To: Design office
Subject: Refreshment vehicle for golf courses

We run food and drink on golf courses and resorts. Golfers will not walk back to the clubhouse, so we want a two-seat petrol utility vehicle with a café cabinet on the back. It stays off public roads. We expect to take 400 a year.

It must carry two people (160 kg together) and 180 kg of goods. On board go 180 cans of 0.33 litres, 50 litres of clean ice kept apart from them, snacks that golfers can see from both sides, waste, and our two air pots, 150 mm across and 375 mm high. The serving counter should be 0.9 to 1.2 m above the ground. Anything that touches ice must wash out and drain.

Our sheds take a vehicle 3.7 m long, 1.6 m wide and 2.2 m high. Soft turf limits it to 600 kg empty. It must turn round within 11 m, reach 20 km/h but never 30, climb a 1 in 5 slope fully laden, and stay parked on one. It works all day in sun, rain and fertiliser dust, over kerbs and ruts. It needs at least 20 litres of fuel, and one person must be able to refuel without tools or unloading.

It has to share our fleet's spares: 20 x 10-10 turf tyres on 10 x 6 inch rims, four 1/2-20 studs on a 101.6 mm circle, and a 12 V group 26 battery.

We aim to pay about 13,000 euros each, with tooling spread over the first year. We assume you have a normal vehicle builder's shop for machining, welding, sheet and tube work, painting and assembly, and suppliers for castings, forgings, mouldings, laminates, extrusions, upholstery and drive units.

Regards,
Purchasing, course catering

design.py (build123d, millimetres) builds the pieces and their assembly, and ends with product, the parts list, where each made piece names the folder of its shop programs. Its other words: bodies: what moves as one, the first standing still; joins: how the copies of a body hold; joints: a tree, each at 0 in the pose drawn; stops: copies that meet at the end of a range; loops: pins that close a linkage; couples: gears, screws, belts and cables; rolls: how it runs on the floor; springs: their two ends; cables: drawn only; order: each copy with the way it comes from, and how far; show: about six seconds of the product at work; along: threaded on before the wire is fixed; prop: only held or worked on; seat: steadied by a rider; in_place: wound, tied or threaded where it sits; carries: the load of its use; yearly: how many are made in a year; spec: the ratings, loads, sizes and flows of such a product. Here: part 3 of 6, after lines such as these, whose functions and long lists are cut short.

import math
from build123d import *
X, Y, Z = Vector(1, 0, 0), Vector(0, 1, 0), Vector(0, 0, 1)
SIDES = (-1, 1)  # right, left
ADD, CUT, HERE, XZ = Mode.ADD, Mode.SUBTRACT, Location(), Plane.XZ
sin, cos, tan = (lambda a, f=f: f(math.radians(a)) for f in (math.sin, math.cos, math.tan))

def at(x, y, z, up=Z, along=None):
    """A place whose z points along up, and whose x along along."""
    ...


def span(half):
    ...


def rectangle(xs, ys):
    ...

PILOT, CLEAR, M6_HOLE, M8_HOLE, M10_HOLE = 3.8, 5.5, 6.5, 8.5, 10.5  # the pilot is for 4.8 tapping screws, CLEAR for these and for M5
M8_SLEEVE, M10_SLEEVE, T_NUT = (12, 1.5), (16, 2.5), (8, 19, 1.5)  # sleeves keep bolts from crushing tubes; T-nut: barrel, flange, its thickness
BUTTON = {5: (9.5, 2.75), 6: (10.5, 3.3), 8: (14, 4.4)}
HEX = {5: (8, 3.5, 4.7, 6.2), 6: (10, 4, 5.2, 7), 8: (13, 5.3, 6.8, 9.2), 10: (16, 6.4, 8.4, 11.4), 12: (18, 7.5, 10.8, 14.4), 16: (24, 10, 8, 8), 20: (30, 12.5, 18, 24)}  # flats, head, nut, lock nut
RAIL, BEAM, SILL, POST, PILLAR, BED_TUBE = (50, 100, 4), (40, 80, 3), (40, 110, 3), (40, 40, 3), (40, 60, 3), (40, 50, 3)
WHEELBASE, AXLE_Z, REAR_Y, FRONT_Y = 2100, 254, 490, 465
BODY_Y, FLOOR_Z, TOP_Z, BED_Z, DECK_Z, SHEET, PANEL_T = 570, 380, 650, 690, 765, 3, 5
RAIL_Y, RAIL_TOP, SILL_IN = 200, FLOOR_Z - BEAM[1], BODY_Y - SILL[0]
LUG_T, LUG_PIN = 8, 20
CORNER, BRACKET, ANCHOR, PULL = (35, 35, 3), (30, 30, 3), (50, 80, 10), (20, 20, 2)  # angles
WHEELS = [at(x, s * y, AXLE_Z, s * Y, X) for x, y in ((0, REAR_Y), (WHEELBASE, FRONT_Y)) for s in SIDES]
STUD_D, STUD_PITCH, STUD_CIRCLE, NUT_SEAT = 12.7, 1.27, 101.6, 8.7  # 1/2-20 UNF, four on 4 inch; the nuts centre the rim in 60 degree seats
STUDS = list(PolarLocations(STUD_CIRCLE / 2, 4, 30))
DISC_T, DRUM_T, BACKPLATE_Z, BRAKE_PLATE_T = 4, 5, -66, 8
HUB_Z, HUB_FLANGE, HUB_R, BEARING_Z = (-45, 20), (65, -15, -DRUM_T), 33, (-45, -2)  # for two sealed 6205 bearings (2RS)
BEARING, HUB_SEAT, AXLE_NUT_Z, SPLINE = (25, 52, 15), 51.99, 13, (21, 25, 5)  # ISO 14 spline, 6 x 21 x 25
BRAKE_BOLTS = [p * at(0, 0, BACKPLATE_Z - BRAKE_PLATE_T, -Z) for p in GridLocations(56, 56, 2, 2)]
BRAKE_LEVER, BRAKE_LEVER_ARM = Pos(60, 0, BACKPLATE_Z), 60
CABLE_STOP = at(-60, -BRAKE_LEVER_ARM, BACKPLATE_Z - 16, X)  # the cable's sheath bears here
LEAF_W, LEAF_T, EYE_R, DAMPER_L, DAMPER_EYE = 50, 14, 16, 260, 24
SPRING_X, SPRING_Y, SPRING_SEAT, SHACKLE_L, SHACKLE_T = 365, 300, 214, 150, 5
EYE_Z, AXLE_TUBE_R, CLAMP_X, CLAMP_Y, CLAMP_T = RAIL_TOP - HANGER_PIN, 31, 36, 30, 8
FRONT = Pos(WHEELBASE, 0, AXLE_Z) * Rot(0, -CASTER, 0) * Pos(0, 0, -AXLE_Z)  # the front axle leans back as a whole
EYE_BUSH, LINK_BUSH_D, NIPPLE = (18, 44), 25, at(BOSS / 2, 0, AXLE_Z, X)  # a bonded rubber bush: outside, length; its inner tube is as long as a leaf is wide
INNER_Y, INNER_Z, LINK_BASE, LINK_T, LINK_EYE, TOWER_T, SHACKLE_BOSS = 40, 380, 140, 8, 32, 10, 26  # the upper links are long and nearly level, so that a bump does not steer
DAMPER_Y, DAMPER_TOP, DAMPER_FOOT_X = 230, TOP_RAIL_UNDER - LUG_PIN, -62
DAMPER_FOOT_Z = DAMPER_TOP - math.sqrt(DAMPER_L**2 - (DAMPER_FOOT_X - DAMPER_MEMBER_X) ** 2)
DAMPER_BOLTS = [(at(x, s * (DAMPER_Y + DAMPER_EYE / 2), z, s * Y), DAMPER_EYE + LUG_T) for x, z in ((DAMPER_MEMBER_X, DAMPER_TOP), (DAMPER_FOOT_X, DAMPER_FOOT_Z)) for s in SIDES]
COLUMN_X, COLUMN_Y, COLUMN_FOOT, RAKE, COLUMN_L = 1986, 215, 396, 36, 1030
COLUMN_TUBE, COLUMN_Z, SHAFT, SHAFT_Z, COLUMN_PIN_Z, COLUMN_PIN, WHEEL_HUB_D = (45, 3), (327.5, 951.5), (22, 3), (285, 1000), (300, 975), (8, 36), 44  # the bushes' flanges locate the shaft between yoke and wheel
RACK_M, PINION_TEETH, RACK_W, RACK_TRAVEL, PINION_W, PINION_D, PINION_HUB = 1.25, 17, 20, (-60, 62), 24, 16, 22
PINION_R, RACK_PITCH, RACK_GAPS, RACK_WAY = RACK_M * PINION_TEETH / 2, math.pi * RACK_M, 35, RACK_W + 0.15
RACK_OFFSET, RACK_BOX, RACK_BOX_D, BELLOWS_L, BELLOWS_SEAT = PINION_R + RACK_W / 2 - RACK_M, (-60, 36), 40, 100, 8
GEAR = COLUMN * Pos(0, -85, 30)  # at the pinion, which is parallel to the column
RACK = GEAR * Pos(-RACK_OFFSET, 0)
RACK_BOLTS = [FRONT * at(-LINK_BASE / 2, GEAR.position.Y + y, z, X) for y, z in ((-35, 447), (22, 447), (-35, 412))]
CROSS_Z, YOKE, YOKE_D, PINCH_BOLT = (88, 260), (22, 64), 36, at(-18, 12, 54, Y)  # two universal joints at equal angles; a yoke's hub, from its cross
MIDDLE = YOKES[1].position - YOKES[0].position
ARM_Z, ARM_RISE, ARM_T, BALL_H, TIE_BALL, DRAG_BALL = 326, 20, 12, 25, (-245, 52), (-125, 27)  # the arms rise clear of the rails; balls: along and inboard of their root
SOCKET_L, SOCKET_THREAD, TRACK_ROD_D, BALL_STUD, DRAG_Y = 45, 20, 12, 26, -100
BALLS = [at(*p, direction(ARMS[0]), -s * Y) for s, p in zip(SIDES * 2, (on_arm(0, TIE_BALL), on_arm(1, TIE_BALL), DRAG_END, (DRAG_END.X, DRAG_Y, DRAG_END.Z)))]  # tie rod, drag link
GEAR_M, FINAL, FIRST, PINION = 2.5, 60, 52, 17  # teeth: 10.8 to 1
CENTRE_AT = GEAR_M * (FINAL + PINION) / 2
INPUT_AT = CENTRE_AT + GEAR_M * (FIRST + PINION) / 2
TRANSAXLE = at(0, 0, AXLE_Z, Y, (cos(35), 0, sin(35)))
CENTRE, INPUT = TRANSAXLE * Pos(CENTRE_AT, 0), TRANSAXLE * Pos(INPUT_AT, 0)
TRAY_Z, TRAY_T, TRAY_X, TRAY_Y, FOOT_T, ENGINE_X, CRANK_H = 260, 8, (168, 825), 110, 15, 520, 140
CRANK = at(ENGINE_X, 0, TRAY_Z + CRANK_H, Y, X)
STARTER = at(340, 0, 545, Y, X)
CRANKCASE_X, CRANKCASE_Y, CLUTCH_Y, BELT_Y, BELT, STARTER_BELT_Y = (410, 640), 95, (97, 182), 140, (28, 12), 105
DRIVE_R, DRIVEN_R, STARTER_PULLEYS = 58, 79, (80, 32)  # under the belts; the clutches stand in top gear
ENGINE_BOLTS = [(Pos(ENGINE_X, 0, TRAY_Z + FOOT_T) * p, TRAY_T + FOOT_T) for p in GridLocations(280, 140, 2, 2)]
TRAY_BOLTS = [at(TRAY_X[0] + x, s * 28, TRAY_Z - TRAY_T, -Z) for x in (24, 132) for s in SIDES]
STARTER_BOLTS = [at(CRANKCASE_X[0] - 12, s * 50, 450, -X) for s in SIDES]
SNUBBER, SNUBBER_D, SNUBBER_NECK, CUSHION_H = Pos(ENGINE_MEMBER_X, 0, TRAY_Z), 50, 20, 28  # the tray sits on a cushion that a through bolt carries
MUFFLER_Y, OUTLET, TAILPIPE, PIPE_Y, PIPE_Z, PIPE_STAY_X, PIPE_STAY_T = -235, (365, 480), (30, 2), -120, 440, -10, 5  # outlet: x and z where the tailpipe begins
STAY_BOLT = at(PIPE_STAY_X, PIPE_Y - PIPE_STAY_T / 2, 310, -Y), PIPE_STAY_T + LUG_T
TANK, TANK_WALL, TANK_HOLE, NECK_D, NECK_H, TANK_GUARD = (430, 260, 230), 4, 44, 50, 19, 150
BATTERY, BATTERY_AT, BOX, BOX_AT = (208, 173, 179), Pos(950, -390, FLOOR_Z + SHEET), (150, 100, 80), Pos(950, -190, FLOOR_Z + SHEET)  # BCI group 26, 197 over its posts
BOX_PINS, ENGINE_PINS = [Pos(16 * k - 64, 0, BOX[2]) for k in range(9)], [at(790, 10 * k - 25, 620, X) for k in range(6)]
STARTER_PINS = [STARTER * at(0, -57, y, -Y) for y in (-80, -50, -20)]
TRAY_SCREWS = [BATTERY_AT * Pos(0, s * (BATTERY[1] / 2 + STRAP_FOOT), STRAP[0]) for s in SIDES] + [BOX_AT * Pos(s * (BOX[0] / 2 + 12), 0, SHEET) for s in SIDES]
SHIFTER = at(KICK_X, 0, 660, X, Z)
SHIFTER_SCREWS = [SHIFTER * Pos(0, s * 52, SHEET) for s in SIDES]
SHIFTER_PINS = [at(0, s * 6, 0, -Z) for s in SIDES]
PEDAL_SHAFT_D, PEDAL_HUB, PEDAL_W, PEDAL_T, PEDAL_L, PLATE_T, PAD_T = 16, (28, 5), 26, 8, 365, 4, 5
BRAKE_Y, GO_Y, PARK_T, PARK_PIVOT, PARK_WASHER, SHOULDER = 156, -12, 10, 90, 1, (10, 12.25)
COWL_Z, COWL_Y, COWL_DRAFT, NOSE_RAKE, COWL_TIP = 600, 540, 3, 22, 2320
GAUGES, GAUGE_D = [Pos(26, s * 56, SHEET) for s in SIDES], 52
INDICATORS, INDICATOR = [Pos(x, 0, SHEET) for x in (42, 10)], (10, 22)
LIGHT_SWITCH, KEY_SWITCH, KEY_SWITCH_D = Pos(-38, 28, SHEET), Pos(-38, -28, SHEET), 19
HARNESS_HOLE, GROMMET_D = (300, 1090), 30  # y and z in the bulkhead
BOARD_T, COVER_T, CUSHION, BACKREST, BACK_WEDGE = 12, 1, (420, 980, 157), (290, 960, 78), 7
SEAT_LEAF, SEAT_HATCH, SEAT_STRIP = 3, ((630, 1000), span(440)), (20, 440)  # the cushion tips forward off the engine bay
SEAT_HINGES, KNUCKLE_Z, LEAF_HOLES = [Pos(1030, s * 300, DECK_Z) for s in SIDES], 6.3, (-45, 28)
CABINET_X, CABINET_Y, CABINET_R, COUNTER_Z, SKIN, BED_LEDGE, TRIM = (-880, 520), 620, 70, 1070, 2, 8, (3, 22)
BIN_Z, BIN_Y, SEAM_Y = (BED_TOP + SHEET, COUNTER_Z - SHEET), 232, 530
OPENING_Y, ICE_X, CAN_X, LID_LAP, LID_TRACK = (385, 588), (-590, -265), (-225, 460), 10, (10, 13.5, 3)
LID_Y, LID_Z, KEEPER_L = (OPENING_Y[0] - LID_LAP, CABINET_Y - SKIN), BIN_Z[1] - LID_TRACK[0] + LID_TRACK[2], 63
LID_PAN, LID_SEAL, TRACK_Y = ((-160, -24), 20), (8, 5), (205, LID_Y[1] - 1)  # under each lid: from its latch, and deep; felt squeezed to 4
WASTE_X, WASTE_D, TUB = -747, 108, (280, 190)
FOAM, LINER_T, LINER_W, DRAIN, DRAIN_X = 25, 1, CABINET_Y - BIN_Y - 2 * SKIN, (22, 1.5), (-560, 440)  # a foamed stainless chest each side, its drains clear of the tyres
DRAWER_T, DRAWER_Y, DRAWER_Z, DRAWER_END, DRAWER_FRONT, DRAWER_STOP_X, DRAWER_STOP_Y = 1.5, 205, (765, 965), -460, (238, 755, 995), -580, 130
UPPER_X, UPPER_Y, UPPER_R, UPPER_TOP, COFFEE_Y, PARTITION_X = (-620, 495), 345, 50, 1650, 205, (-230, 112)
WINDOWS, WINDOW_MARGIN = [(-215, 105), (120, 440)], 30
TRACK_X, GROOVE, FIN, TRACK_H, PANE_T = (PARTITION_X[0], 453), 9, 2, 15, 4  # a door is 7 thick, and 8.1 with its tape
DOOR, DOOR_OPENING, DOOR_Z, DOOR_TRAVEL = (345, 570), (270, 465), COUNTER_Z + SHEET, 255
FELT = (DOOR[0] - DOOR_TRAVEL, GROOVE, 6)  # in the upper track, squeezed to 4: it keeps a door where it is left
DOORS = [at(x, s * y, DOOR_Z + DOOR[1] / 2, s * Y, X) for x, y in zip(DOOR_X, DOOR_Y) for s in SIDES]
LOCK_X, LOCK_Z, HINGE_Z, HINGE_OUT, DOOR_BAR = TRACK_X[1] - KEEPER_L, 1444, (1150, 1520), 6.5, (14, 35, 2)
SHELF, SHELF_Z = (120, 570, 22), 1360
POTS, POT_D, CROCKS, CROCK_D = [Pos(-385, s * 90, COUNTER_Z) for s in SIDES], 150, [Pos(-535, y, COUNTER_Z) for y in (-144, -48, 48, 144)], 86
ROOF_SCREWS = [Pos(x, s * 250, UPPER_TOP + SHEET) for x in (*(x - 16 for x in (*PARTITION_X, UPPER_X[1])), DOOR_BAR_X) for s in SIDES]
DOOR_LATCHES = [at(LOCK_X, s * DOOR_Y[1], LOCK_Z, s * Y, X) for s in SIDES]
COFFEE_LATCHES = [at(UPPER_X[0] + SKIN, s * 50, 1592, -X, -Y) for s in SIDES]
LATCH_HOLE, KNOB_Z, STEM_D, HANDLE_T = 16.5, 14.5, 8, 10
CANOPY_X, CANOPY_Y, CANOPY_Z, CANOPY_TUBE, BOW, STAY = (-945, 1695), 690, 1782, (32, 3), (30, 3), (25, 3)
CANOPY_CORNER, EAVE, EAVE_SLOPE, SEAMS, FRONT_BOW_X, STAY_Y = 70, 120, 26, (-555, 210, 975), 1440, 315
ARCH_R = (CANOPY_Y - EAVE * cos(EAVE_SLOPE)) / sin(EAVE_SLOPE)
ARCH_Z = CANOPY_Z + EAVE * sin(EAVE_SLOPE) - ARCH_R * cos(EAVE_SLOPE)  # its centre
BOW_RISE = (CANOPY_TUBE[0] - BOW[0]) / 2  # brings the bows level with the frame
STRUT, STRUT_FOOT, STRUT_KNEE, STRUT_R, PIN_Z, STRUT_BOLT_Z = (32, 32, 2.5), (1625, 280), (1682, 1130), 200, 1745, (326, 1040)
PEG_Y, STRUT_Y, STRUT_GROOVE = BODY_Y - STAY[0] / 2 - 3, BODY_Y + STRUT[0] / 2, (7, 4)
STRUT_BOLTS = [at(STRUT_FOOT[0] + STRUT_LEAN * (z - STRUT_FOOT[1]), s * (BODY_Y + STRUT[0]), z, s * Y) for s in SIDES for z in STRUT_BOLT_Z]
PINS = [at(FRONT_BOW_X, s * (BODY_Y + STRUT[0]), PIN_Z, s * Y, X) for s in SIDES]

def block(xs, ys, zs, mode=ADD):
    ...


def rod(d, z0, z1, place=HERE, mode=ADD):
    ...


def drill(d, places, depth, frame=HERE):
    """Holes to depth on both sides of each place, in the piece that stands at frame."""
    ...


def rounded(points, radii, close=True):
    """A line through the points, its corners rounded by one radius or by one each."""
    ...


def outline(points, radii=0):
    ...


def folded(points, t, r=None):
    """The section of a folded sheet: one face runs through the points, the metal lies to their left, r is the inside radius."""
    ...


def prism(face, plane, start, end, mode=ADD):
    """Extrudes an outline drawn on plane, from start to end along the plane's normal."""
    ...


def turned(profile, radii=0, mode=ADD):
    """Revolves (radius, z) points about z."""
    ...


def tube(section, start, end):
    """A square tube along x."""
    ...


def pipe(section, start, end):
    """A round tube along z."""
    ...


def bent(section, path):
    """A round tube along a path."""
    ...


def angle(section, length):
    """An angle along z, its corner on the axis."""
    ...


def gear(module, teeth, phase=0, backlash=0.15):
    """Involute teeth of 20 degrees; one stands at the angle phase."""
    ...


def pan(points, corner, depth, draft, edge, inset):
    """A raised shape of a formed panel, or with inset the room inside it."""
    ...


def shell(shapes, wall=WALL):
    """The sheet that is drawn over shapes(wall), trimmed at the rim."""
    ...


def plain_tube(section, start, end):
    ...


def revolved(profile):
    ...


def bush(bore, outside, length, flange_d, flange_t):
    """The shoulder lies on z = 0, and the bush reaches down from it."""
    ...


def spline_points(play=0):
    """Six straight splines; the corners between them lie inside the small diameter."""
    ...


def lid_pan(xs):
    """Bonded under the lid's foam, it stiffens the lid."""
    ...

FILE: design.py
def lid_foam(xs):
    (a, b), deep = LID_PAN
    with BuildPart() as part:
        block((a + 2 * LINER_T, b - 2 * LINER_T), span((xs[1] - xs[0]) / 2 - 3), (-deep, 0))
    return part.part


def lid_seal(xs):
    with BuildPart() as part:
        block(xs, span(LID_SEAL[0] / 2), (-LID_SEAL[1], 0))
    return part.part


def make_ice_pan():
    return lid_pan(ICE_X)


def make_can_pan():
    return lid_pan(CAN_X)


def make_ice_foam():
    return lid_foam(ICE_X)


def make_can_foam():
    return lid_foam(CAN_X)


def make_ice_seal():
    return lid_seal(ICE_X)


def make_can_seal():
    return lid_seal(CAN_X)

def keeper(reach):
    """The latch's cam swings into its notch."""
    with BuildPart() as part:
        with BuildSketch(XZ.offset(-22)):
            add(outline([(-20, -30), (reach, -30), (reach, -4), (reach - 15, -14.5), (-20, -14.5)], [5, 0, 0, 0, 2]))
            add(outline(rectangle((-7.3, 36), (-18.5, 0))), mode=CUT)
        extrude(amount=-SHEET)
    return part.part


def make_keeper():
    return keeper(KEEPER_L)


def make_bin_keeper():
    return keeper(KEEPER_L - 1)


def make_knob():
    return revolved([(0, 12), (STEM_D / 2, 12), (STEM_D / 2, 0), (11, 0), (15, 4), (15, 15), (12, 18), (0, 18)])


def make_lid_handle():
    with BuildPart() as part:
        with BuildSketch():
            add(outline([(-8, -60), (8, -60), (15, 0), (8, 60), (-8, 60), (-15, 0)], [8, 8, 150, 8, 8, 150]))
            Circle(STEM_D / 2, mode=CUT)
        extrude(amount=HANDLE_T)
    return part.part


def make_waste_ring():
    r = WASTE_D / 2
    return revolved([(r, -30), (r + 4, -30), (r + 4, 0), (r + 21, 0), (r + 21, 1.5), (r + 19, 3), (r + 2, 3), (r, 1)])


def tub_shapes(inset):
    return [pan(rectangle(span(TUB[0] / 2), span(TUB[0] / 2)), 60, TUB[1], 6, 25, inset)]


def make_waste_tub():
    with BuildPart() as part:
        shell(tub_shapes, SKIN)
    return part.part


def make_drawer():
    z0, z1, lip = DRAWER_Z[0], DRAWER_Z[1] - LID_TRACK[0] / 2 + LID_TRACK[2], BIN_Y - LID_TRACK[2] - 0.5
    with BuildPart() as part:
        prism(folded([(-lip, z1), (-DRAWER_Y, z1), (-DRAWER_Y, z0), (DRAWER_Y, z0), (DRAWER_Y, z1), (lip, z1)], DRAWER_T), Plane.YZ, CABINET_X[0], DRAWER_END)
        drill(PILOT, [Pos(DRAWER_STOP_X, DRAWER_STOP_Y, z0)], 5)
    return part.part


def make_drawer_front():
    half, z0, z1 = DRAWER_FRONT
    with BuildPart() as part:
        prism(outline(rectangle(span(half), (z0, z1)), 3), Plane.YZ, CABINET_X[0] - DRAWER_T, CABINET_X[0])
    return part.part


def make_drawer_back():
    with BuildPart() as part:
        prism(outline(rectangle(span(DRAWER_Y - DRAWER_T), (DRAWER_Z[0] + DRAWER_T, DRAWER_Z[1] - 10)), DRAWER_T), Plane.YZ, DRAWER_END - 2 * DRAWER_T, DRAWER_END - DRAWER_T)
    return part.part


def make_drawer_pull():
    with BuildPart() as part:
        angle(PULL, 2 * DRAWER_Y)
    return part.part


# ---- Upper cabinet
def make_upper_side():
    half = (UPPER_TOP - COUNTER_Z) / 2
    with BuildPart() as part:
        prism(folded([(UPPER_X[0], -COFFEE_Y), (UPPER_X[0], -UPPER_Y), (UPPER_X[1], -UPPER_Y)], SKIN, UPPER_R - SKIN), Plane.XY, -half, half)
        with BuildSketch(XZ.offset(UPPER_Y)):
            add([outline(rectangle(xs, span(half - WINDOW_MARGIN)), 2) for xs in WINDOWS])
        extrude(amount=-SKIN, mode=CUT)
    return part.part


def partition(half):
    """Its front face lies on x = 0; the roof is screwed to its flange."""
    with BuildPart() as part:
        prism(folded([(0, COUNTER_Z), (0, UPPER_TOP), (-28, UPPER_TOP)], SKIN), XZ, -half, half)
        drill(PILOT, ROOF_SCREWS[:2], 10, Pos(PARTITION_X[0], 0))
    return part.part


def make_partition():
    return partition(UPPER_Y - SKIN)


def make_middle_partition():
    return partition(300)


def make_jamb():
    return plain_tube(POST, COUNTER_Z, UPPER_TOP - 10)


def make_door_bar():
    with BuildPart() as part:
        tube(DOOR_BAR, -290, 290)
        drill(PILOT, [Pos(p.position.Y, 0, DOOR_BAR[1] / 2) for p in ROOF_SCREWS[:2]], 5)
    return part.part


def make_door_felt():
    with BuildPart() as part:
        Box(*FELT)
    return part.part


def make_door_track():
    half = GROOVE + 1.5 * FIN
    with BuildPart() as part:
        with BuildSketch(Plane.YZ.offset(TRACK_X[0])):
            add(outline(rectangle(span(half), (0, TRACK_H))))
            add([outline(rectangle((s * FIN / 2, s * (FIN / 2 + GROOVE)), (SHEET, TRACK_H))) for s in SIDES], mode=CUT)
        extrude(amount=TRACK_X[1] - TRACK_X[0])
    return part.part


def make_door_stop():
    with BuildPart() as part:
        block((0, 25), span(GROOVE / 2), (0, TRACK_H))
    return part.part


def make_door_frame():
    with BuildPart() as part:
        with BuildSketch(Plane.XY.offset(PANE_T)):
            RectangleRounded(*DOOR, 2)
            RectangleRounded(*DOOR_OPENING, 3, mode=CUT)
        extrude(amount=SHEET)
    return part.part


def make_pane():
    with BuildPart() as part:
        with BuildSketch():
            RectangleRounded(DOOR[0] - 2, DOOR[1] - 2, 2)
        extrude(amount=PANE_T / 2, both=True)
    return part.part


def make_lock_pane():
    with BuildPart() as part:
        add(make_pane())
        drill(LATCH_HOLE, DOOR_LATCHES[:1], 5, DOORS[2])
    return part.part


def make_shelf():
    """Its back lies on x = 0."""
    deep, wide, lip = SHELF
    with BuildPart() as part:
        prism(folded([(0, -lip), (0, 0), (-deep, 0), (-deep, -lip)], SKIN), XZ, *span(wide / 2))
    return part.part


def coffee_door(s):
    """Its inner edge is folded out as a pull."""
    face, points = UPPER_X[0] + SKIN, [(COFFEE_Y - 2, 0), (8, 0), (8, -18)]
    with BuildPart() as part:
        prism(folded([(face + x, s * y) for y, x in points][::-s], SKIN), Plane.XY, COUNTER_Z + 6, UPPER_TOP - 4)
        drill(LATCH_HOLE, [COFFEE_LATCHES[s > 0]], 5)
    return part.part


def make_right_coffee_door():
    return coffee_door(-1)


def make_left_coffee_door():
    return coffee_door(1)

def make_pot_tray():
    with BuildPart() as part:
        prism(folded([(215, COUNTER_Z), (215, COUNTER_Z + 90), (-215, COUNTER_Z + 90), (-215, COUNTER_Z)], SKIN), Plane.YZ, -595, -290)
        drill(POT_D + 2, POTS, 100)
        drill(CROCK_D + 2, CROCKS, 100)
    return part.part


def make_roof():
    (x0, x1), over = UPPER_X, 8
    with BuildPart() as part:
        prism(outline(rectangle((x0 - over, x1 + over), span(UPPER_Y + over)), [UPPER_R + over, 5, 5, UPPER_R + over]), Plane.XY, UPPER_TOP, UPPER_TOP + SHEET)
        drill(CLEAR, ROOF_SCREWS, 5)
    return part.part


# ---- Canopy
def arch(rise, start=0):
    """The corners of the canopy's arch in y and z, rise above the middle of its frame, from start along each eave."""
    y, z = CANOPY_Y + rise * sin(EAVE_SLOPE) - start * cos(EAVE_SLOPE), CANOPY_Z + rise * cos(EAVE_SLOPE) + start * sin(EAVE_SLOPE)
    return [(-y, z), (0, z + y * tan(EAVE_SLOPE)), (y, z)]


def make_canopy_rail():
    with BuildPart() as part:
        pipe(CANOPY_TUBE, CANOPY_X[0] + EAVE, CANOPY_X[1] - EAVE)
    return part.part


def end_bow_path():
    points = [(0, y, z) for y, z in arch(0)]
    return rounded([(EAVE, *points[0][1:]), *points, (EAVE, *points[2][1:])], [0, CANOPY_CORNER, ARCH_R, CANOPY_CORNER, 0], close=False)


def make_end_bow():
    with BuildPart() as part:
        bent(CANOPY_TUBE, end_bow_path())
    return part.part


def bow_path():
    return rounded([(0, y, z) for y, z in arch(BOW_RISE, 5)], ARCH_R + BOW_RISE, close=False)


def make_bow():
    with BuildPart() as part:
        bent(BOW, bow_path())
        drill(CANOPY_TUBE[0], [at(0, s * CANOPY_Y, CANOPY_Z, X) for s in SIDES], BOW[0])  # coped to the rails
    return part.part


def under_bow(y):
    """The middle of a bow over y, with z along the bow."""
    slope = math.degrees(math.asin(y / (ARCH_R + BOW_RISE)))
    return at(0, 0, ARCH_Z + (ARCH_R + BOW_RISE) * cos(slope), (0, cos(slope), -sin(slope)))


def stay(y, foot):
    top = under_bow(y)
    with BuildPart() as part:
        pipe(STAY, foot, top.position.Z - 2)
        drill(BOW[0] + 0.2, [top], STAY[0])  # coped to the bow
    return part.part


def make_canopy_stay():
    return stay(STAY_Y, UPPER_TOP + SHEET)


def make_canopy_peg():
    with BuildPart() as part:
        add(stay(PEG_Y, PIN_Z - 20))
        drill(M8_HOLE, [at(0, 0, PIN_Z, Y)], STAY[0])  # drilled last, through the strut's hole, with the bed latched down
    return part.part


def cloth(length, layer=0):
    """A width of the cover, along x; its hems wrap the rails."""
    def edge(r):
        ends = [[(s * (CANOPY_Y + r * sin(a)), CANOPY_Z + r * cos(a)) for a in (EAVE_SLOPE, 110, 200)] for s in SIDES]
        return [*(Edge.make_three_point_arc(*end) for end in ends), *rounded(arch(r), ARCH_R + r, close=False).edges()], [end[-1] for end in ends]

    (inner, a), (outer, b) = (edge(CANOPY_TUBE[0] / 2 + COVER_T * k) for k in (layer, layer + 1))
    with BuildPart() as part:
        prism(Face(Wire([*inner, *outer, *map(Edge.make_line, a, b)])), Plane.YZ, 0, length)
    return part.part


def end_cloth(length):
    """Its corners follow the end bow."""
    r = CANOPY_CORNER
    with BuildPart() as part:
        add(cloth(length))
        for s in SIDES:
            eave = Plane((0, s * CANOPY_Y, CANOPY_Z), X, (0, s * sin(EAVE_SLOPE), cos(EAVE_SLOPE)))
            prism(outline([(r + 5, 0), (0, 0), (0, -s * (r + 5)), (-5, -s * (r + 5)), (-5, s * 30), (r + 5, s * 30)], [0, r, 0, 0, 0, 0]), eave, 0, 30, CUT)
            prism(outline(rectangle((-5, r + 5), span(30))), eave, -30, 0, CUT)
    return part.part


def make_rear_cloth():
    return end_cloth(SEAMS[0] - CANOPY_X[0])


def make_middle_cloth():
    return cloth(SEAMS[1] - SEAMS[0])


def make_front_cloth():
    return end_cloth(CANOPY_X[1] - SEAMS[2])


def make_seam_tape():
    return cloth(20, 1)


def strut_path():
    knee, pin = Vector(STRUT_KNEE[0], 0, STRUT_KNEE[1]), Vector(FRONT_BOW_X, 0, PIN_Z)
    return rounded([(STRUT_FOOT[0], 0, STRUT_FOOT[1]), knee, pin + (pin - knee).normalized() * 25], STRUT_R, close=False)


def strut_section():
    """An extrusion; the groove in its rear face takes a windscreen's clips."""
    (w, h, wall), (wide, deep) = STRUT, STRUT_GROOVE
    with BuildSketch() as section:
        RectangleRounded(w, h, wall + 2)
        RectangleRounded(w - 2 * wall, h - 2 * wall, 2, mode=CUT)
        add(outline(rectangle(span(wide / 2 + wall), (h / 2 - deep - wall, h / 2))))
        add(outline(rectangle(span(wide / 2), (h / 2 - deep, h / 2))), mode=CUT)
    return section.sketch


def make_strut():
    path, w = strut_path(), STRUT[0]
    with BuildPart() as part:
        sweep(Plane(path @ 0, Y, path % 0) * strut_section(), path)
        drill(M8_SLEEVE[0], STRUT_BOLTS[:2], 2 * w, Pos(0, -STRUT_Y))
        drill(M8_HOLE, PINS[:1], 2 * w, Pos(0, -STRUT_Y))
    return part.part


# ---- Bought parts
def hexagon(flats, z0, z1):
    with BuildSketch(Plane.XY.offset(z0)) as sketch:
        RegularPolygon(flats / 2, 6, major_radius=False)
    extrude(sketch.sketch, z1 - z0)


def make_bolt(d, length):
    with BuildPart() as part:
        hexagon(HEX[d][0], 0, HEX[d][1])
        rod(d, -length, 0)
    return part.part


def make_nut(d):
    flats, _, high, lock = HEX[d]
    with BuildPart() as part:
        hexagon(flats, 0, high)
        if lock > high:
            rod(0.9 * flats, high, lock)
        rod(d, 0, lock, mode=CUT)
    return part.part


def make_jam_nut(d):
    with BuildPart() as part:
        hexagon(HEX[d][0], 0, d / 2)
        rod(d, 0, d / 2, mode=CUT)
    return part.part


def make_screw(d, length):
    r, head = d / 2, 0.95 * d
    return revolved([(0, -length), (0.2 * r, -length), (r, 0.8 * d - length), (r, 0), (head, 0), (head, 0.48 * d), (0.67 * head, 0.83 * d), (0, 0.83 * d)])


def make_spring_pin(d, length):
    """As it sits in its hole."""
    return make_round(d + 0.09, length, 0.6 * d)


def bonded_bush(d):
    length, inner = EYE_BUSH[1], LEAF_W / 2
    half = [(M10_HOLE / 2, inner), (7, inner), (7, length / 2), (d / 2 + 0.045, length / 2)]
    return revolved([(r, -z) for r, z in half] + half[::-1])


def make_park_bolt():
    r, length = SHOULDER[0] / 2 - 0.02, SHOULDER[1]
    return revolved([(0, -13), (4, -13), (4, 0), (r, 0), (r, length), (8, length), (8, length + 7), (0, length + 7)])


def make_pedal_bush():
    return bush(PEDAL_SHAFT_D + 0.15, PEDAL_HUB[0] - 2 * PEDAL_HUB[1] - 0.1, 16, 24, 1)


def make_adjuster():
    return revolved(rectangle((3.2, 5), (-26, 14)))


def make_grease_nipple():
    with BuildPart() as part:
        turned([(0, -6), (3, -6), (3, 3), (2.2, 8), (3.2, 10), (2, 13), (0, 13)])
        hexagon(7, 0, 3)
    return part.part


def make_grommet():
    r = GROMMET_D / 2
    return revolved([(10, -2), (r + 3, -2), (r + 3, 0), (r, 0), (r, SHEET), (r + 3, SHEET), (r + 3, SHEET + 2), (10, SHEET + 2)])


def hinge_leaf(way, knuckles, hole_x):
    """A leaf of the seat's flap hinge, which lies toward way * x."""
    pin = at(0, 0, KNUCKLE_Z, Y)
    block((way * 7, hole_x + way * 12), span(30), (0, SEAT_LEAF))
    for ys in knuckles:
        block((0, way * 7), ys, (0, SEAT_LEAF))
        rod(12, *ys, pin)
    drill(M6_HOLE, [Pos(hole_x, s * 15) for s in SIDES], 5)
    return pin


def make_fixed_leaf():
    with BuildPart() as part:
        rod(6, -30, 30, hinge_leaf(1, [(-30, -15.2), (15.2, 30)], LEAF_HOLES[1]))
    return part.part


def make_seat_leaf():
    with BuildPart() as part:
        rod(6.2, -30, 30, hinge_leaf(-1, [span(15)], LEAF_HOLES[0]), CUT)
    return part.part


def make_button_bolt(d, length):
    r, high = BUTTON[d][0] / 2, BUTTON[d][1]
    return revolved([(0, -length), (d / 2, -length), (d / 2, 0), (r, 0), (r, 0.15 * high), (0.9 * r, 0.4 * high), (0.4 * r, high), (0, high)])


def make_t_nut():
    barrel, flange_d, t = T_NUT
    return revolved([(3, 0), (flange_d / 2, 0), (flange_d / 2, -t), (barrel / 2 + 0.04, -t), (barrel / 2 + 0.04, -10.5), (3, -10.5)])


def make_round(d, length, bore=0):
    """A dowel, washer, magnet or bearing ring."""
    return revolved(rectangle((bore / 2, d / 2), (0, length)))


def make_tyre():
    grooves = [p for z in (-60, -20, 20, 60) for p in ((AXLE_Z, z - 4), (AXLE_Z - 6, z - 3), (AXLE_Z - 6, z + 3), (AXLE_Z, z + 4))]
    wall, lining = [(127, 76), (142, 76), (192, 122), (AXLE_Z, 98)], [(127, 68), (146, 68), (192, 112), (AXLE_Z - 12, 92)]
    low = lambda side: [(r, -z) for r, z in side]
    with BuildPart() as part:
        turned([*low(wall), *grooves, *wall[::-1], *lining, *low(lining)[::-1]], [0, 0, 55, 28, *[0] * 16, 28, 55] + [0] * 10)
    return part.part


def make_rim():
    """10 x 6 inch, zero offset, with its TR412 valve."""
    seat = [(142, 85), (142, 76), (127, 76), (127, 50), (110, 35)]
    inside = [(139, 85), (139, 79), (124, 79), (124, 51), (107, 36)]
    low = lambda side: [(r, -z) for r, z in side]
    disc = [(107, 20), (96, 20), (92, 12), (82, 12), (76, DISC_T), (35, DISC_T), (35, 0), (78, 0), (84, 8), (94, 8), (98, 16), (107, 16)]
    with BuildPart() as part:
        turned([*seat, *low(seat)[::-1], *low(inside), *disc[::-1], *inside[::-1]])
        rod(10, 0, 32, Rot(0, 0, -40) * at(117, 0, 42, (-1, 0, 1.2)))
        with Locations([p * Pos(0, 0, DISC_T) for p in STUDS]):
            CounterSinkHole(13.5 / 2, NUT_SEAT, 10, 60)
    return part.part


def make_wheel_stud():
    """Its knurled shoulder is pressed into the hub."""
    face = HUB_FLANGE[1]
    return revolved([(0, face - 4), (9, face - 4), (9, face), (6.545, face), (6.545, -DRUM_T - 1), (STUD_D / 2, -DRUM_T - 1), (STUD_D / 2, 22), (0, 22)])


def make_wheel_nut():
    with BuildPart() as part:
        hexagon(19, 1, 13)
        turned([(0, -3), *((NUT_SEAT + z * tan(30), z) for z in (-3, 1)), (0, 1)])
        rod(STUD_D, -3, 13, mode=CUT)
    return part.part


def make_hub_cap():
    r, seat = HUB_SEAT / 2 + 0.4, HUB_Z[1]
    with BuildPart() as part:
        turned([(r - 3, seat - 6), (r, seat - 6), (r, seat), (r + 3, seat), (r + 3, seat + 2), (r, seat + 2), (r, 52), (0, 52), (0, 49), (r - 3, 49)], [0] * 6 + [8, 0, 0, 5])
    return part.part


def make_brake():
    """The backplate with its two shoes and its cable stop."""
    with BuildPart() as part:
        turned([(17, BACKPLATE_Z), (90, BACKPLATE_Z), (90, -60), (44, -60), (44, -50), (17, -50)])
        turned(rectangle((72, 79.5), (-60, -24)))
        block(span(90), span(10), (-59, -20), CUT)
        x, y, z = CABLE_STOP.position
        block((x, x + 6), (y - 10, y + 10), (z - 9, BACKPLATE_Z + 3))
        drill(M6_HOLE, [CABLE_STOP], 7)
        drill(8, BRAKE_BOLTS, 30)
        drill(12.2, [BRAKE_LEVER], 10)
    return part.part


def make_brake_drum():
    with BuildPart() as part:
        turned([(HUB_R + 0.05, 0), (86, 0), (86, -58), (80, -58), (80, -DRUM_T), (HUB_R + 0.05, -DRUM_T)])  # it centres on the hub
        drill(13.5, STUDS, 10)
    return part.part


def make_brake_lever():
    """Its cam spreads the shoes."""
    with BuildPart() as part:
        rod(12, -14, 7)
        block((-5, 11), span(8), (6.2, 36))
        prism(outline(rectangle(span(9), (-BRAKE_LEVER_ARM - 8, 9)), 8), Plane.XY, -19, -14)
        rod(16, -14, -0.2)
    return part.part


def make_ball_socket():
    with BuildPart() as part:
        rod(28, -4, 14)
        rod(19, 11, SOCKET_L, at(0, 0, 0, X))
        Sphere(10.1, mode=CUT)
        drill(TRACK_ROD_D, [at(SOCKET_L, 0, 0, X)], SOCKET_THREAD + 4)
    return part.part


def make_ball_stud():
    with BuildPart() as part:
        turned([(0, -BALL_H - BALL_STUD), (5, -BALL_H - BALL_STUD), (5, -BALL_H), (9, -BALL_H), (9, 3 - BALL_H), (5, -15), (5, 0), (0, 0)])
        Sphere(10)
    return part.part


def make_pinion():
    r, top = PINION_D / 2 - 0.05, CROSS_Z[0] - YOKE[0] - 3
    with BuildPart() as part:
        turned([(0, 2.2 - PINION_HUB), (r, 2.2 - PINION_HUB), (r, PINION_HUB + 0.2), (SHAFT[0] / 2, PINION_HUB + 0.2), (SHAFT[0] / 2, top), (0, top)])
        prism(gear(RACK_M, PINION_TEETH, 180 / PINION_TEETH), Plane.XY, *span(PINION_W / 2))
    return part.part


def make_rack():
    """Along y, its teeth toward x; two collars stop it, and its right end drops to the drag link's ball."""
    half, deep, ends = RACK_W / 2, 1.25 * RACK_M, [y + s * (BELLOWS_L - BELLOWS_SEAT) for s, y in zip(SIDES, RACK_BOX)]
    line, gap, collars = RACK_W / 2 - RACK_M, RACK_PITCH / 4 + 0.05, [y - far for y, far in zip(RACK_BOX, RACK_TRAVEL[::-1])]
    ball, reach = Plane(RACK.inverse() * BALLS[3]), DRAG_Y - GEAR.position.Y - ends[0]
    with BuildPart() as part:
        block(span(half), collars, span(half))
        with BuildSketch():
            with Locations((line, 0)), GridLocations(0, RACK_PITCH, 1, RACK_GAPS):
                add(outline([(-deep, deep * tan(20) - gap), (deep, -deep * tan(20) - gap), (deep, deep * tan(20) + gap), (-deep, gap - deep * tan(20))]))
        extrude(amount=RACK_W, both=True, mode=CUT)
        for s, collar, end in zip(SIDES, collars, ends):
            rod(30, 0, 4, at(0, collar, 0, s * Y))
            rod(RACK_W, 0, abs(end - collar) + 1, at(0, collar, 0, s * Y))
        prism(outline(rectangle((reach + 0.5, 16), span(16))), ball, -BALL_H - ARM_T, -BALL_H)
        prism(outline(rectangle((reach + 0.5, reach + 12), (-28, 16))), ball, -BALL_H - ARM_T, 46)
        drill(M10_HOLE, BALLS[3:], BALL_H + ARM_T, RACK)
    return part.part


def make_rack_housing():
    """Its foot lies on the rack plate."""
    way, foot = at(-RACK_OFFSET, 0, 0, Y), Plane(GEAR.inverse() * FRONT * at(-LINK_BASE / 2 - TOWER_T, GEAR.position.Y, 0, -X, Y))
    with BuildPart() as part:
        rod(RACK_BOX_D, *RACK_BOX, way)
        rod(38, -PINION_HUB, PINION_HUB)
        prism(outline(rectangle((-47, 34), (-459, -400)), 10), foot, 0, 22)
        rod(PINION_D, 2 - PINION_HUB, PINION_HUB, mode=CUT)
        rod(2 * PINION_R + 3 * RACK_M, *span(PINION_W / 2 + 0.2), mode=CUT)
        block((-RACK_OFFSET - RACK_WAY / 2, -RACK_OFFSET + RACK_WAY / 2), RACK_BOX, span(RACK_WAY / 2), CUT)
        drill(10, RACK_BOLTS, TOWER_T + 18, GEAR)
    return part.part


def make_bellows():
    """From its seat on the housing to its seat on the rack."""
    folds = [(RACK_BOX_D / 2 + 4 - 6 * (k % 2), z) for k, z in enumerate(range(BELLOWS_SEAT + 2, BELLOWS_L - BELLOWS_SEAT, 5))]
    inside = [(RACK_BOX_D / 2, 0), *folds, (RACK_W / 2, BELLOWS_L - 6), (RACK_W / 2, BELLOWS_L)]
    return revolved(inside + [(r + 2, z + (z == BELLOWS_L - 6)) for r, z in inside[::-1]])


def fork(place):
    """Two ears round a cross at this place, and the start of their hub along its z."""
    for s in SIDES:
        prism(outline(rectangle(span(9), (-9, YOKE[0] + 4)), [9, 9, 0, 0]), Plane(place * at(0, 0, 0, X, Y)), s * 13, s * 19)
    rod(YOKE_D, YOKE[0], YOKE[0] + 10, place)
    rod(8.1, -19, 19, place * at(0, 0, 0, X), CUT)


def make_yoke():
    """Slit, and pinched on its shaft."""
    with BuildPart() as part:
        fork(HERE)
        rod(YOKE_D, *YOKE)
        block((-26, -10), span(12), (YOKE[1] - 19, YOKE[1]))
        rod(SHAFT[0], YOKE[0] + 2, YOKE[1], mode=CUT)
        block((-26, 0), span(1), (YOKE[0] + 12, YOKE[1]), CUT)
        drill(8, [PINCH_BOLT], 25)
        drill(M8_HOLE, [PINCH_BOLT], 12)
        rod(20, 0, 10, PINCH_BOLT, CUT)
        drill(COLUMN_PIN[0], [at(0, 0, COLUMN_PIN_Z[0] - CROSS_Z[1], Y)], YOKE_D)
    return part.part


def make_cross():
    with BuildPart() as part:
        for way, d in ((X, 12), (Y, 11)):
            rod(8, -19, 19, at(0, 0, 0, way))
            rod(d, -12.9, 12.9, at(0, 0, 0, way))
    return part.part


def make_middle_shaft():
    with BuildPart() as part:
        rod(20, YOKE[0], MIDDLE.length - YOKE[0])
        for z, way in ((0, Z), (MIDDLE.length, -Z)):
            fork(at(0, 0, z, way, Y))
    return part.part


def make_steering_wheel():
    """360 across; x points to its top."""
    with BuildPart() as part:
        Torus(163, 17)
        prism(outline([(60, -75), (60, 75), (28, 105), (28, 162), (-28, 162), (-30, 100), (-85, 50), (-158, 38), (-158, -38), (-85, -50), (-30, -100), (-28, -162), (28, -162), (28, -105)], [20, 20, 40, 0, 0, 60, 60, 0, 0, 60, 60, 0, 0, 40]), Plane.XY, -12, 2)
        turned([(0, -10), (48, -10), (WHEEL_HUB_D / 2, -42), (WHEEL_HUB_D / 2, -75), (0, -75)])
        rod(SHAFT[0] + 0.1, -75, SHAFT_Z[1] - COLUMN_L, mode=CUT)
        drill(COLUMN_PIN[0], [at(0, 0, COLUMN_PIN_Z[1] - COLUMN_L, Y)], WHEEL_HUB_D)
    return part.part


def make_wheel_cover():
    with BuildPart() as part:
        with BuildSketch(Plane.XY.offset(2)):
            add(outline([(55, -88), (55, 88), (-90, 42), (-90, -42)], 26))
        extrude(amount=16, taper=20)
        fillet(part.edges().group_by(Axis.Z)[-1], 8)
        rod(30, 16, 18, mode=CUT)
    return part.part

def make_transaxle():
    """Case and axle tubes, in the vehicle's frame."""
    shafts, tube_end = ((0, FINAL, 30), (CENTRE_AT, FIRST, 20), (INPUT_AT, PINION, 20)), REAR_Y + BACKPLATE_Z
    with BuildPart() as part:
        with BuildSketch(Plane(TRANSAXLE)):
            for x, teeth, _ in shafts:
                with Locations((x, 0)):
                    Circle(GEAR_M * teeth / 2 + 16)
        extrude(amount=48, both=True)
        rod(2 * AXLE_TUBE_R, -tube_end, tube_end, TRANSAXLE)
        block((TRAY_X[0] - 30, TRAY_BOLTS[-1].position.X + 20), span(44), (TRAY_Z, TRAY_Z + 70))
        for s, wheel in zip(SIDES, WHEELS):
            prism(outline(rectangle(span(42), span(42)), 12), Plane(wheel), BACKPLATE_Z - BRAKE_PLATE_T, BACKPLATE_Z)
            block(span(28), (s * SPRING_Y - 25, s * SPRING_Y + 25), (SPRING_SEAT, AXLE_Z))
            lug = s * (DAMPER_Y - DAMPER_EYE / 2)
            prism(outline([(0, AXLE_Z - 20), (0, AXLE_Z + 25), (DAMPER_FOOT_X - 8, DAMPER_FOOT_Z + 22), (DAMPER_FOOT_X - 22, DAMPER_FOOT_Z - 8)], [0, 0, 12, 12]), XZ, -lug, s * LUG_T - lug)
            drill(M8_HOLE, [wheel * p for p in BRAKE_BOLTS], 10)
        for x, teeth, d in shafts:
            rod(GEAR_M * teeth + 16, -40, 40, TRANSAXLE * Pos(x, 0), CUT)
            rod(d + 0.2, -tube_end if x == 0 else -44, tube_end if x != CENTRE_AT else 44, TRANSAXLE * Pos(x, 0), CUT)
        lug, top = -PIPE_Y - PIPE_STAY_T / 2, STAY_BOLT[0].position.Z + 16
        prism(outline(rectangle((PIPE_STAY_X - 16, PIPE_STAY_X + 16), (AXLE_Z + 18, top)), [0, 0, 10, 10]), XZ, lug - LUG_T, lug)
        drill(M10_HOLE, [p for p, _ in (*DAMPER_BOLTS[2:], STAY_BOLT)], 40)
        drill(10, TRAY_BOLTS, 28)
    return part.part


def make_axle_shaft():
    """Both half shafts with the final gear."""
    end = [(15, REAR_Y + HUB_Z[0]), (SPLINE[0] / 2 - 0.02, REAR_Y + HUB_Z[0]), (SPLINE[0] / 2 - 0.02, REAR_Y + AXLE_NUT_Z - 1), (10, REAR_Y + AXLE_NUT_Z - 1), (10, REAR_Y + AXLE_NUT_Z + 27), (0, REAR_Y + AXLE_NUT_Z + 27)]
    with BuildPart() as part:
        turned([(r, -z) for r, z in end[::-1]] + end)
        prism(gear(GEAR_M, FINAL, 180 / FINAL, 0.3), Plane.XY, -35, -10)
        rod(50, -39.8, 39.8)
        for wheel in WHEELS[:2]:
            prism(outline(spline_points(0.02)), Plane(TRANSAXLE.inverse() * wheel), HUB_Z[0], AXLE_NUT_Z - 1)
    return part.part


def make_centre_shaft():
    with BuildPart() as part:
        rod(20, -43.8, 43.8)
        prism(gear(GEAR_M, PINION, 180, 0.3), Plane.XY, -35, -10)
        prism(gear(GEAR_M, FIRST, 180 / FIRST, 0.3), Plane.XY, 5, 30)
    return part.part


def keyed_end():
    """A shaft's end for a clutch: shoulder, 20 mm seat, 6 mm key, M10."""
    rod(19.96, CLUTCH_Y[0], CLUTCH_Y[1] - 1)
    block((0, 12.5), span(2.98), (CLUTCH_Y[0] + 10, CLUTCH_Y[1] - 20))
    drill(10, [Pos(0, 0, CLUTCH_Y[1])], 26)


def make_input_shaft():
    with BuildPart() as part:
        rod(20, -43.8, 50)
        prism(gear(GEAR_M, PINION, 180, 0.3), Plane.XY, 5, 30)
        rod(30, 48.2, CLUTCH_Y[0])
        keyed_end()
    return part.part


def clutch(seat, rim, pulley):
    """Two sheaves and the housing of the weights or the spring."""
    (y0, y1), a, b = CLUTCH_Y, BELT_Y - BELT[0] / 2 - 0.2, BELT_Y + BELT[0] / 2 + 0.2
    front = [(pulley + 8, y0), (pulley + 8, y0 + 2.5), (pulley, y0 + 2.5), (pulley, y0 + 13.5), (pulley + 8, y0 + 13.5), (pulley + 8, y0 + 16), (30, y0 + 16)] if pulley else [(30, y0)]
    with BuildPart() as part:
        turned([(10, y0), *front, (30, a - 12), (rim, a - 10), (rim, a - 7), (seat, a), (seat, b), (rim, b + 7), (rim, b + 10), (68, b + 12), (62, y1 + 30), (22, y1 + 30), (22, y1 + 6), (5.25, y1 + 6), (5.25, y1), (10, y1)])
        block((0, 12.8), span(3), (y0, y1 - 10), CUT)
    return part.part


def make_drive_clutch():
    return clutch(DRIVE_R, 92, STARTER_PULLEYS[0])


def make_driven_clutch():
    return clutch(DRIVEN_R, 115, 0)


def belt(far, r0, r1, width, t):
    """Round a wheel on the crankshaft and another at far."""
    c = (CRANK.inverse() * far).position
    way, lean = c.normalized(), math.degrees(math.acos((r0 - r1) / c.length))
    up, down = way.rotate(Axis.Z, lean), way.rotate(Axis.Z, -lean)
    loop = lambda a, b: Wire([Edge.make_three_point_arc(up * a, -way * a, down * a), Edge.make_line(down * a, c + down * b), Edge.make_three_point_arc(c + down * b, c + way * b, c + up * b), Edge.make_line(c + up * b, up * a)])
    with BuildPart() as part:
        prism(Face(loop(r0 + t, r1 + t), [loop(r0, r1)]), Plane.XY, *span(width / 2))
    return part.part


def make_drive_belt():
    return belt(INPUT, DRIVE_R, DRIVEN_R, *BELT)


def make_starter_belt():
    return belt(STARTER, *STARTER_PULLEYS, 10, 7)


def make_engine():
    """With fan housing, air cleaner and muffler, in the vehicle's frame."""
    barrel = Plane((600, 0, 440), Y, (cos(25), 0, sin(25)))
    with BuildPart() as part:
        prism(outline(rectangle(CRANKCASE_X, (TRAY_Z, 510)), [0, 0, 50, 30]), XZ, *span(CRANKCASE_Y))
        prism(outline(rectangle(CRANKCASE_X, (TRAY_Z + 30, 430)), 20), XZ, *span(CRANKCASE_Y - 15), CUT)
        block((ENGINE_X - 158, ENGINE_X + 158), span(CRANKCASE_Y), (TRAY_Z, TRAY_Z + FOOT_T))
        for xs in ((CRANKCASE_X[0], CRANKCASE_X[0] + 10), (CRANKCASE_X[1] - 10, CRANKCASE_X[1])):
            block(xs, span(CRANKCASE_Y), (TRAY_Z, 440))
        prism(outline(rectangle(span(52), span(52)), 20), barrel, 0, 190)
        for k in range(7):
            prism(outline(rectangle(span(74), span(68)), 15), barrel, 62 + 18 * k, 67 + 18 * k)
        prism(outline(rectangle(span(62), span(58)), 20), barrel, 190, 245)
        rod(270, -160, -CRANKCASE_Y, CRANK)
        rod(36, 0, 130, at(745, 0, 540))
        rod(105, -90, 110, at(745, 0, 690, Y))
        block((755, ENGINE_PINS[0].position.X), span(30), (605, 635))  # control unit
        for p in ENGINE_PINS:
            rod(4, 0, 10, p)
        add(Solid.sweep(Face(Wire.make_circle(14, Plane((745, -40, 505), z_dir=-Y))), rounded([(745, -40, 505), (745, MUFFLER_Y, 505), (640, MUFFLER_Y, 505)], 45, close=False)))
        rod(110, 400, 660, at(0, MUFFLER_Y, 505, X))
        rod(TAILPIPE[0] - 2 * TAILPIPE[1] - 0.2, OUTLET[0] - 35, 400, at(0, MUFFLER_Y, OUTLET[1], X))
        rod(30.2, -CRANKCASE_Y, CRANKCASE_Y, CRANK, CUT)
        drill(M10_HOLE, [p for p, _ in ENGINE_BOLTS], 25)
        drill(10, STARTER_BOLTS, 34)
    return part.part


def make_crankshaft():
    with BuildPart() as part:
        rod(30, 0.2 - CRANKCASE_Y, CLUTCH_Y[0])
        rod(50, 15.2 - CRANKCASE_Y, CRANKCASE_Y - 15.2)
        keyed_end()
    return part.part


def make_starter():
    with BuildPart() as part:
        rod(114, -110, 96, STARTER)
        block((CRANKCASE_X[0] - 12, CRANKCASE_X[0]), span(68), (432, 545))
        block((385, CRANKCASE_X[0]), span(68), (520, 545))
        rod(80, -90, 80, STARTER, CUT)
        rod(16.2, -100, 100, STARTER, CUT)
        for p in STARTER_PINS:
            rod(8, -2, 15, p)
        with BuildSketch([Plane(p.position, Z, -X) for p in STARTER_BOLTS]):  # the slots set the belt's tension
            SlotCenterToCenter(16, M10_HOLE)
        extrude(amount=-12, mode=CUT)
    return part.part


def make_starter_rotor():
    r, y = STARTER_PULLEYS[1], STARTER_BELT_Y
    return revolved([(0, -99.8), (8, -99.8), (8, -89.8), (39, -89.8), (39, 79.8), (8, 79.8), (8, y - 8), (r + 8, y - 8), (r + 8, y - 5.5), (r, y - 5.5), (r, y + 5.5), (r + 8, y + 5.5), (r + 8, y + 8), (0, y + 8)])


def make_snubber():
    """The upper half of the engine's mount, with its sleeve."""
    return revolved([(M10_HOLE / 2, -TRAY_T), (SNUBBER_NECK / 2, -TRAY_T), (SNUBBER_NECK / 2, 0), (SNUBBER_D / 2, 0), (SNUBBER_D / 2, RAIL_TOP - TRAY_Z), (M10_HOLE / 2, RAIL_TOP - TRAY_Z)])


def make_pipe_clamp():
    with BuildPart() as part:
        rod(TAILPIPE[0] + 4, -24, -4)
        block((0, TAILPIPE[0] / 2 + 14), span(10), (-24, -4))
        rod(TAILPIPE[0], -24, -4, mode=CUT)
    return part.part


def make_tank_neck():
    r = NECK_D / 2
    return revolved([(19, -TANK_WALL), (TANK_HOLE / 2, -TANK_WALL), (TANK_HOLE / 2, 0), (32, 0), (32, 3), (r, 3), (r, NECK_H), (19, NECK_H)])


def screw_cap(seat, bore):
    r = NECK_D / 2
    return revolved([(bore / 2, seat), (r, seat), (r, 5), (r + 6, 5), (r + 6, seat + 4), (bore / 2, seat + 4)])


def make_fuel_cap():
    return screw_cap(NECK_H, 0)


def make_pump_ring():
    return screw_cap(NECK_H + 3, 38)


def make_fuel_pump():
    with BuildPart() as part:
        turned([(0, NECK_H + 3), (24, NECK_H + 3), (24, NECK_H), (18.5, NECK_H), (18.5, 0), (17, -5), (17, 8 - TANK[2]), (0, 8 - TANK[2])])
        for p in PolarLocations(11, 4):
            rod(6, NECK_H + 3, NECK_H + 17, p)  # plus, outlet, minus, sender
    return part.part


def make_battery():
    with BuildPart() as part:
        block(span(BATTERY[0] / 2), span(BATTERY[1] / 2), (0, BATTERY[2]))
        fillet(part.edges().group_by(Axis.Z)[-1], 4)
        for s in SIDES:
            rod(17, 0, 18, Pos(s * 75, 55, BATTERY[2]))
    return part.part


def make_electrical_box():
    with BuildPart() as part:
        block(span(BOX[0] / 2), span(BOX[1] / 2), (0, BOX[2]))
        block(span(BOX[0] / 2 + 22), span(20), (0, SHEET))
        for p in BOX_PINS:
            rod(8, 0, 14, p)
        drill(CLEAR, TRAY_SCREWS[2:], 5, BOX_AT)
    return part.part


def make_shifter():
    with BuildPart() as part:
        prism(outline(rectangle(span(25), span(64)), 12), Plane.XY, 0, SHEET)
        rod(76, 0, 24)
        rod(12.2, 2, 24, mode=CUT)
        for p in SHIFTER_PINS:
            rod(4, 0, 12, p)
        drill(CLEAR, SHIFTER_SCREWS, 5, SHIFTER)
    return part.part


def make_shifter_handle():
    with BuildPart() as part:
        rod(12, 2.2, 25)
        prism(outline(rectangle((-22, 75), span(18)), 17), Plane.XY, 24.2, 48)
    return part.part


def make_headlamp():
    """4.5 inch; its back is cut to the slope of the nose, so that it shines level."""
    with BuildPart() as part:
        rod(114, -30, 42, Rot(NOSE_RAKE, 0, 0))
        fillet(part.faces().sort_by(Axis.Z)[-1].edges(), 8)
        split(bisect_by=Plane.XY)
        rod(16, -16, 0)
    return part.part


def terminals(depth, pitch):
    for s in SIDES:
        block((s * pitch / 2 - 0.4, s * pitch / 2 + 0.4), span(2.4), (-depth - 6, -depth))


def make_gauge():
    with BuildPart() as part:
        turned([(0, -35), (GAUGE_D / 2, -35), (GAUGE_D / 2, 0), (29, 0), (28, 4), (25, 4), (25, 2), (0, 2)])
        terminals(35, 16)
        block(span(0.4), span(2.4), (-41, -35))  # signal
    return part.part


def make_indicator():
    with BuildPart() as part:
        block(span(INDICATOR[0] / 2), span(INDICATOR[1] / 2), (-18, 0))
        block(span(INDICATOR[0] / 2 + 1.5), span(INDICATOR[1] / 2 + 1.5), (0, 2))
        terminals(18, 7)
    return part.part


def make_light_switch():
    with BuildPart() as part:
        block(span(9.5), span(6.35), (-11, 0))
        block(span(10.5), span(7.5), (0, 2))
        prism(outline([(-8.3, 2), (8.3, 2), (8.3, 5.1), (-8.3, 3)]), XZ, -5, 5)
        terminals(11, 7)
    return part.part


def make_key_switch():
    with BuildPart() as part:
        turned([(0, -32), (KEY_SWITCH_D / 2, -32), (KEY_SWITCH_D / 2, 0), (15, 0), (13, 5), (5.1, 5), (5.1, -20), (0, -20)])
        terminals(32, 10)
    return part.part


def make_key():
    with BuildPart() as part:
        rod(10, -19.8, 7)
        prism(outline(rectangle(span(12), (6, 30)), 8), XZ, -2, 2)
    return part.part


def make_latch():
    return revolved([(STEM_D / 2 + 0.1, -14), (11, -14), (11, -4), (14, -4), (14, 0), (8, 0), (8, 14), (STEM_D / 2 + 0.1, 14)])  # M16


def make_latch_cam():
    with BuildPart() as part:
        rod(STEM_D, -15, KNOB_Z)
        rod(STEM_D + 0.05, KNOB_Z, KNOB_Z + HANDLE_T)
        rod(13, -15, -14.1)
        prism(outline(rectangle(span(7), (-7, 35)), 4), Plane.XY, -18, -15)
    return part.part


def hinge_half(way):
    """Half of a weld-on bullet hinge; its beak points along x."""
    turned([(0, way * 0.1), (6, way * 0.1), (6, way * 20), (2, way * 34), (0, way * 34)], [0, 0, 20, 0, 0])
    prism(Rot(0, 0, -45) * outline(rectangle((0, HINGE_OUT), (0, HINGE_OUT))), Plane.XY, way * 0.1, way * 20)


def make_hinge_pin():
    with BuildPart() as part:
        hinge_half(-1)
        rod(6, -1, 16)
    return part.part


def make_hinge_socket():
    with BuildPart() as part:
        hinge_half(1)
        rod(6.15, 0, 16.1, mode=CUT)
    return part.part


def make_air_pot():
    r = POT_D / 2
    with BuildPart() as part:
        turned([(0, 0), (r, 0), (r, 290), (r - 8, 300), (r - 8, 365), (0, 372)], [0, 6, 0, 0, 28, 0])
        prism(outline([(-30, 315), (-105, 315), (-105, 335), (-30, 362)], [0, 3, 10, 0]), XZ, -16, 16)
    return part.part


def make_drain_plug():
    r = DRAIN[0] / 2 - DRAIN[1] + 0.3
    return revolved([(0, -14), (r - 1, -14), (r, -11), (r, 0), (14, 0), (14, 3), (4, 3), (4, 12), (7, 16), (0, 18)])


def make_crock():
    r = CROCK_D / 2
    return revolved([(0, 0), (r, 0), (r, 140), (r + 3, 140), (r + 3, 150), (r - 2, 150), (r - 2, 3), (0, 3)])


def make_lock_pin(d, grip):
    with BuildPart() as part:
        turned([(0, -grip - 6), (d / 2, -grip - 4), (d / 2, 0), (7, 0), (7, 12), (0, 12)])
        with Locations(at(0, 0, 24, Y)):
            Torus(14, 1.5)
    return part.part


ACROSS, UPRIGHT = Rot(0, 0, 90), Rot(0, -90, 0)  # turn a piece that lies along x
HINGES = [(s, Pos(UPPER_X[0] - HINGE_OUT, s * (COFFEE_Y - 1), z)) for s in SIDES for z in HINGE_Z]
TRACKS = [(xs[k] + way * LID_TRACK[1], s * sum(TRACK_Y) / 2, way) for s in SIDES for xs in (ICE_X, CAN_X) for k, way in enumerate(SIDES)]
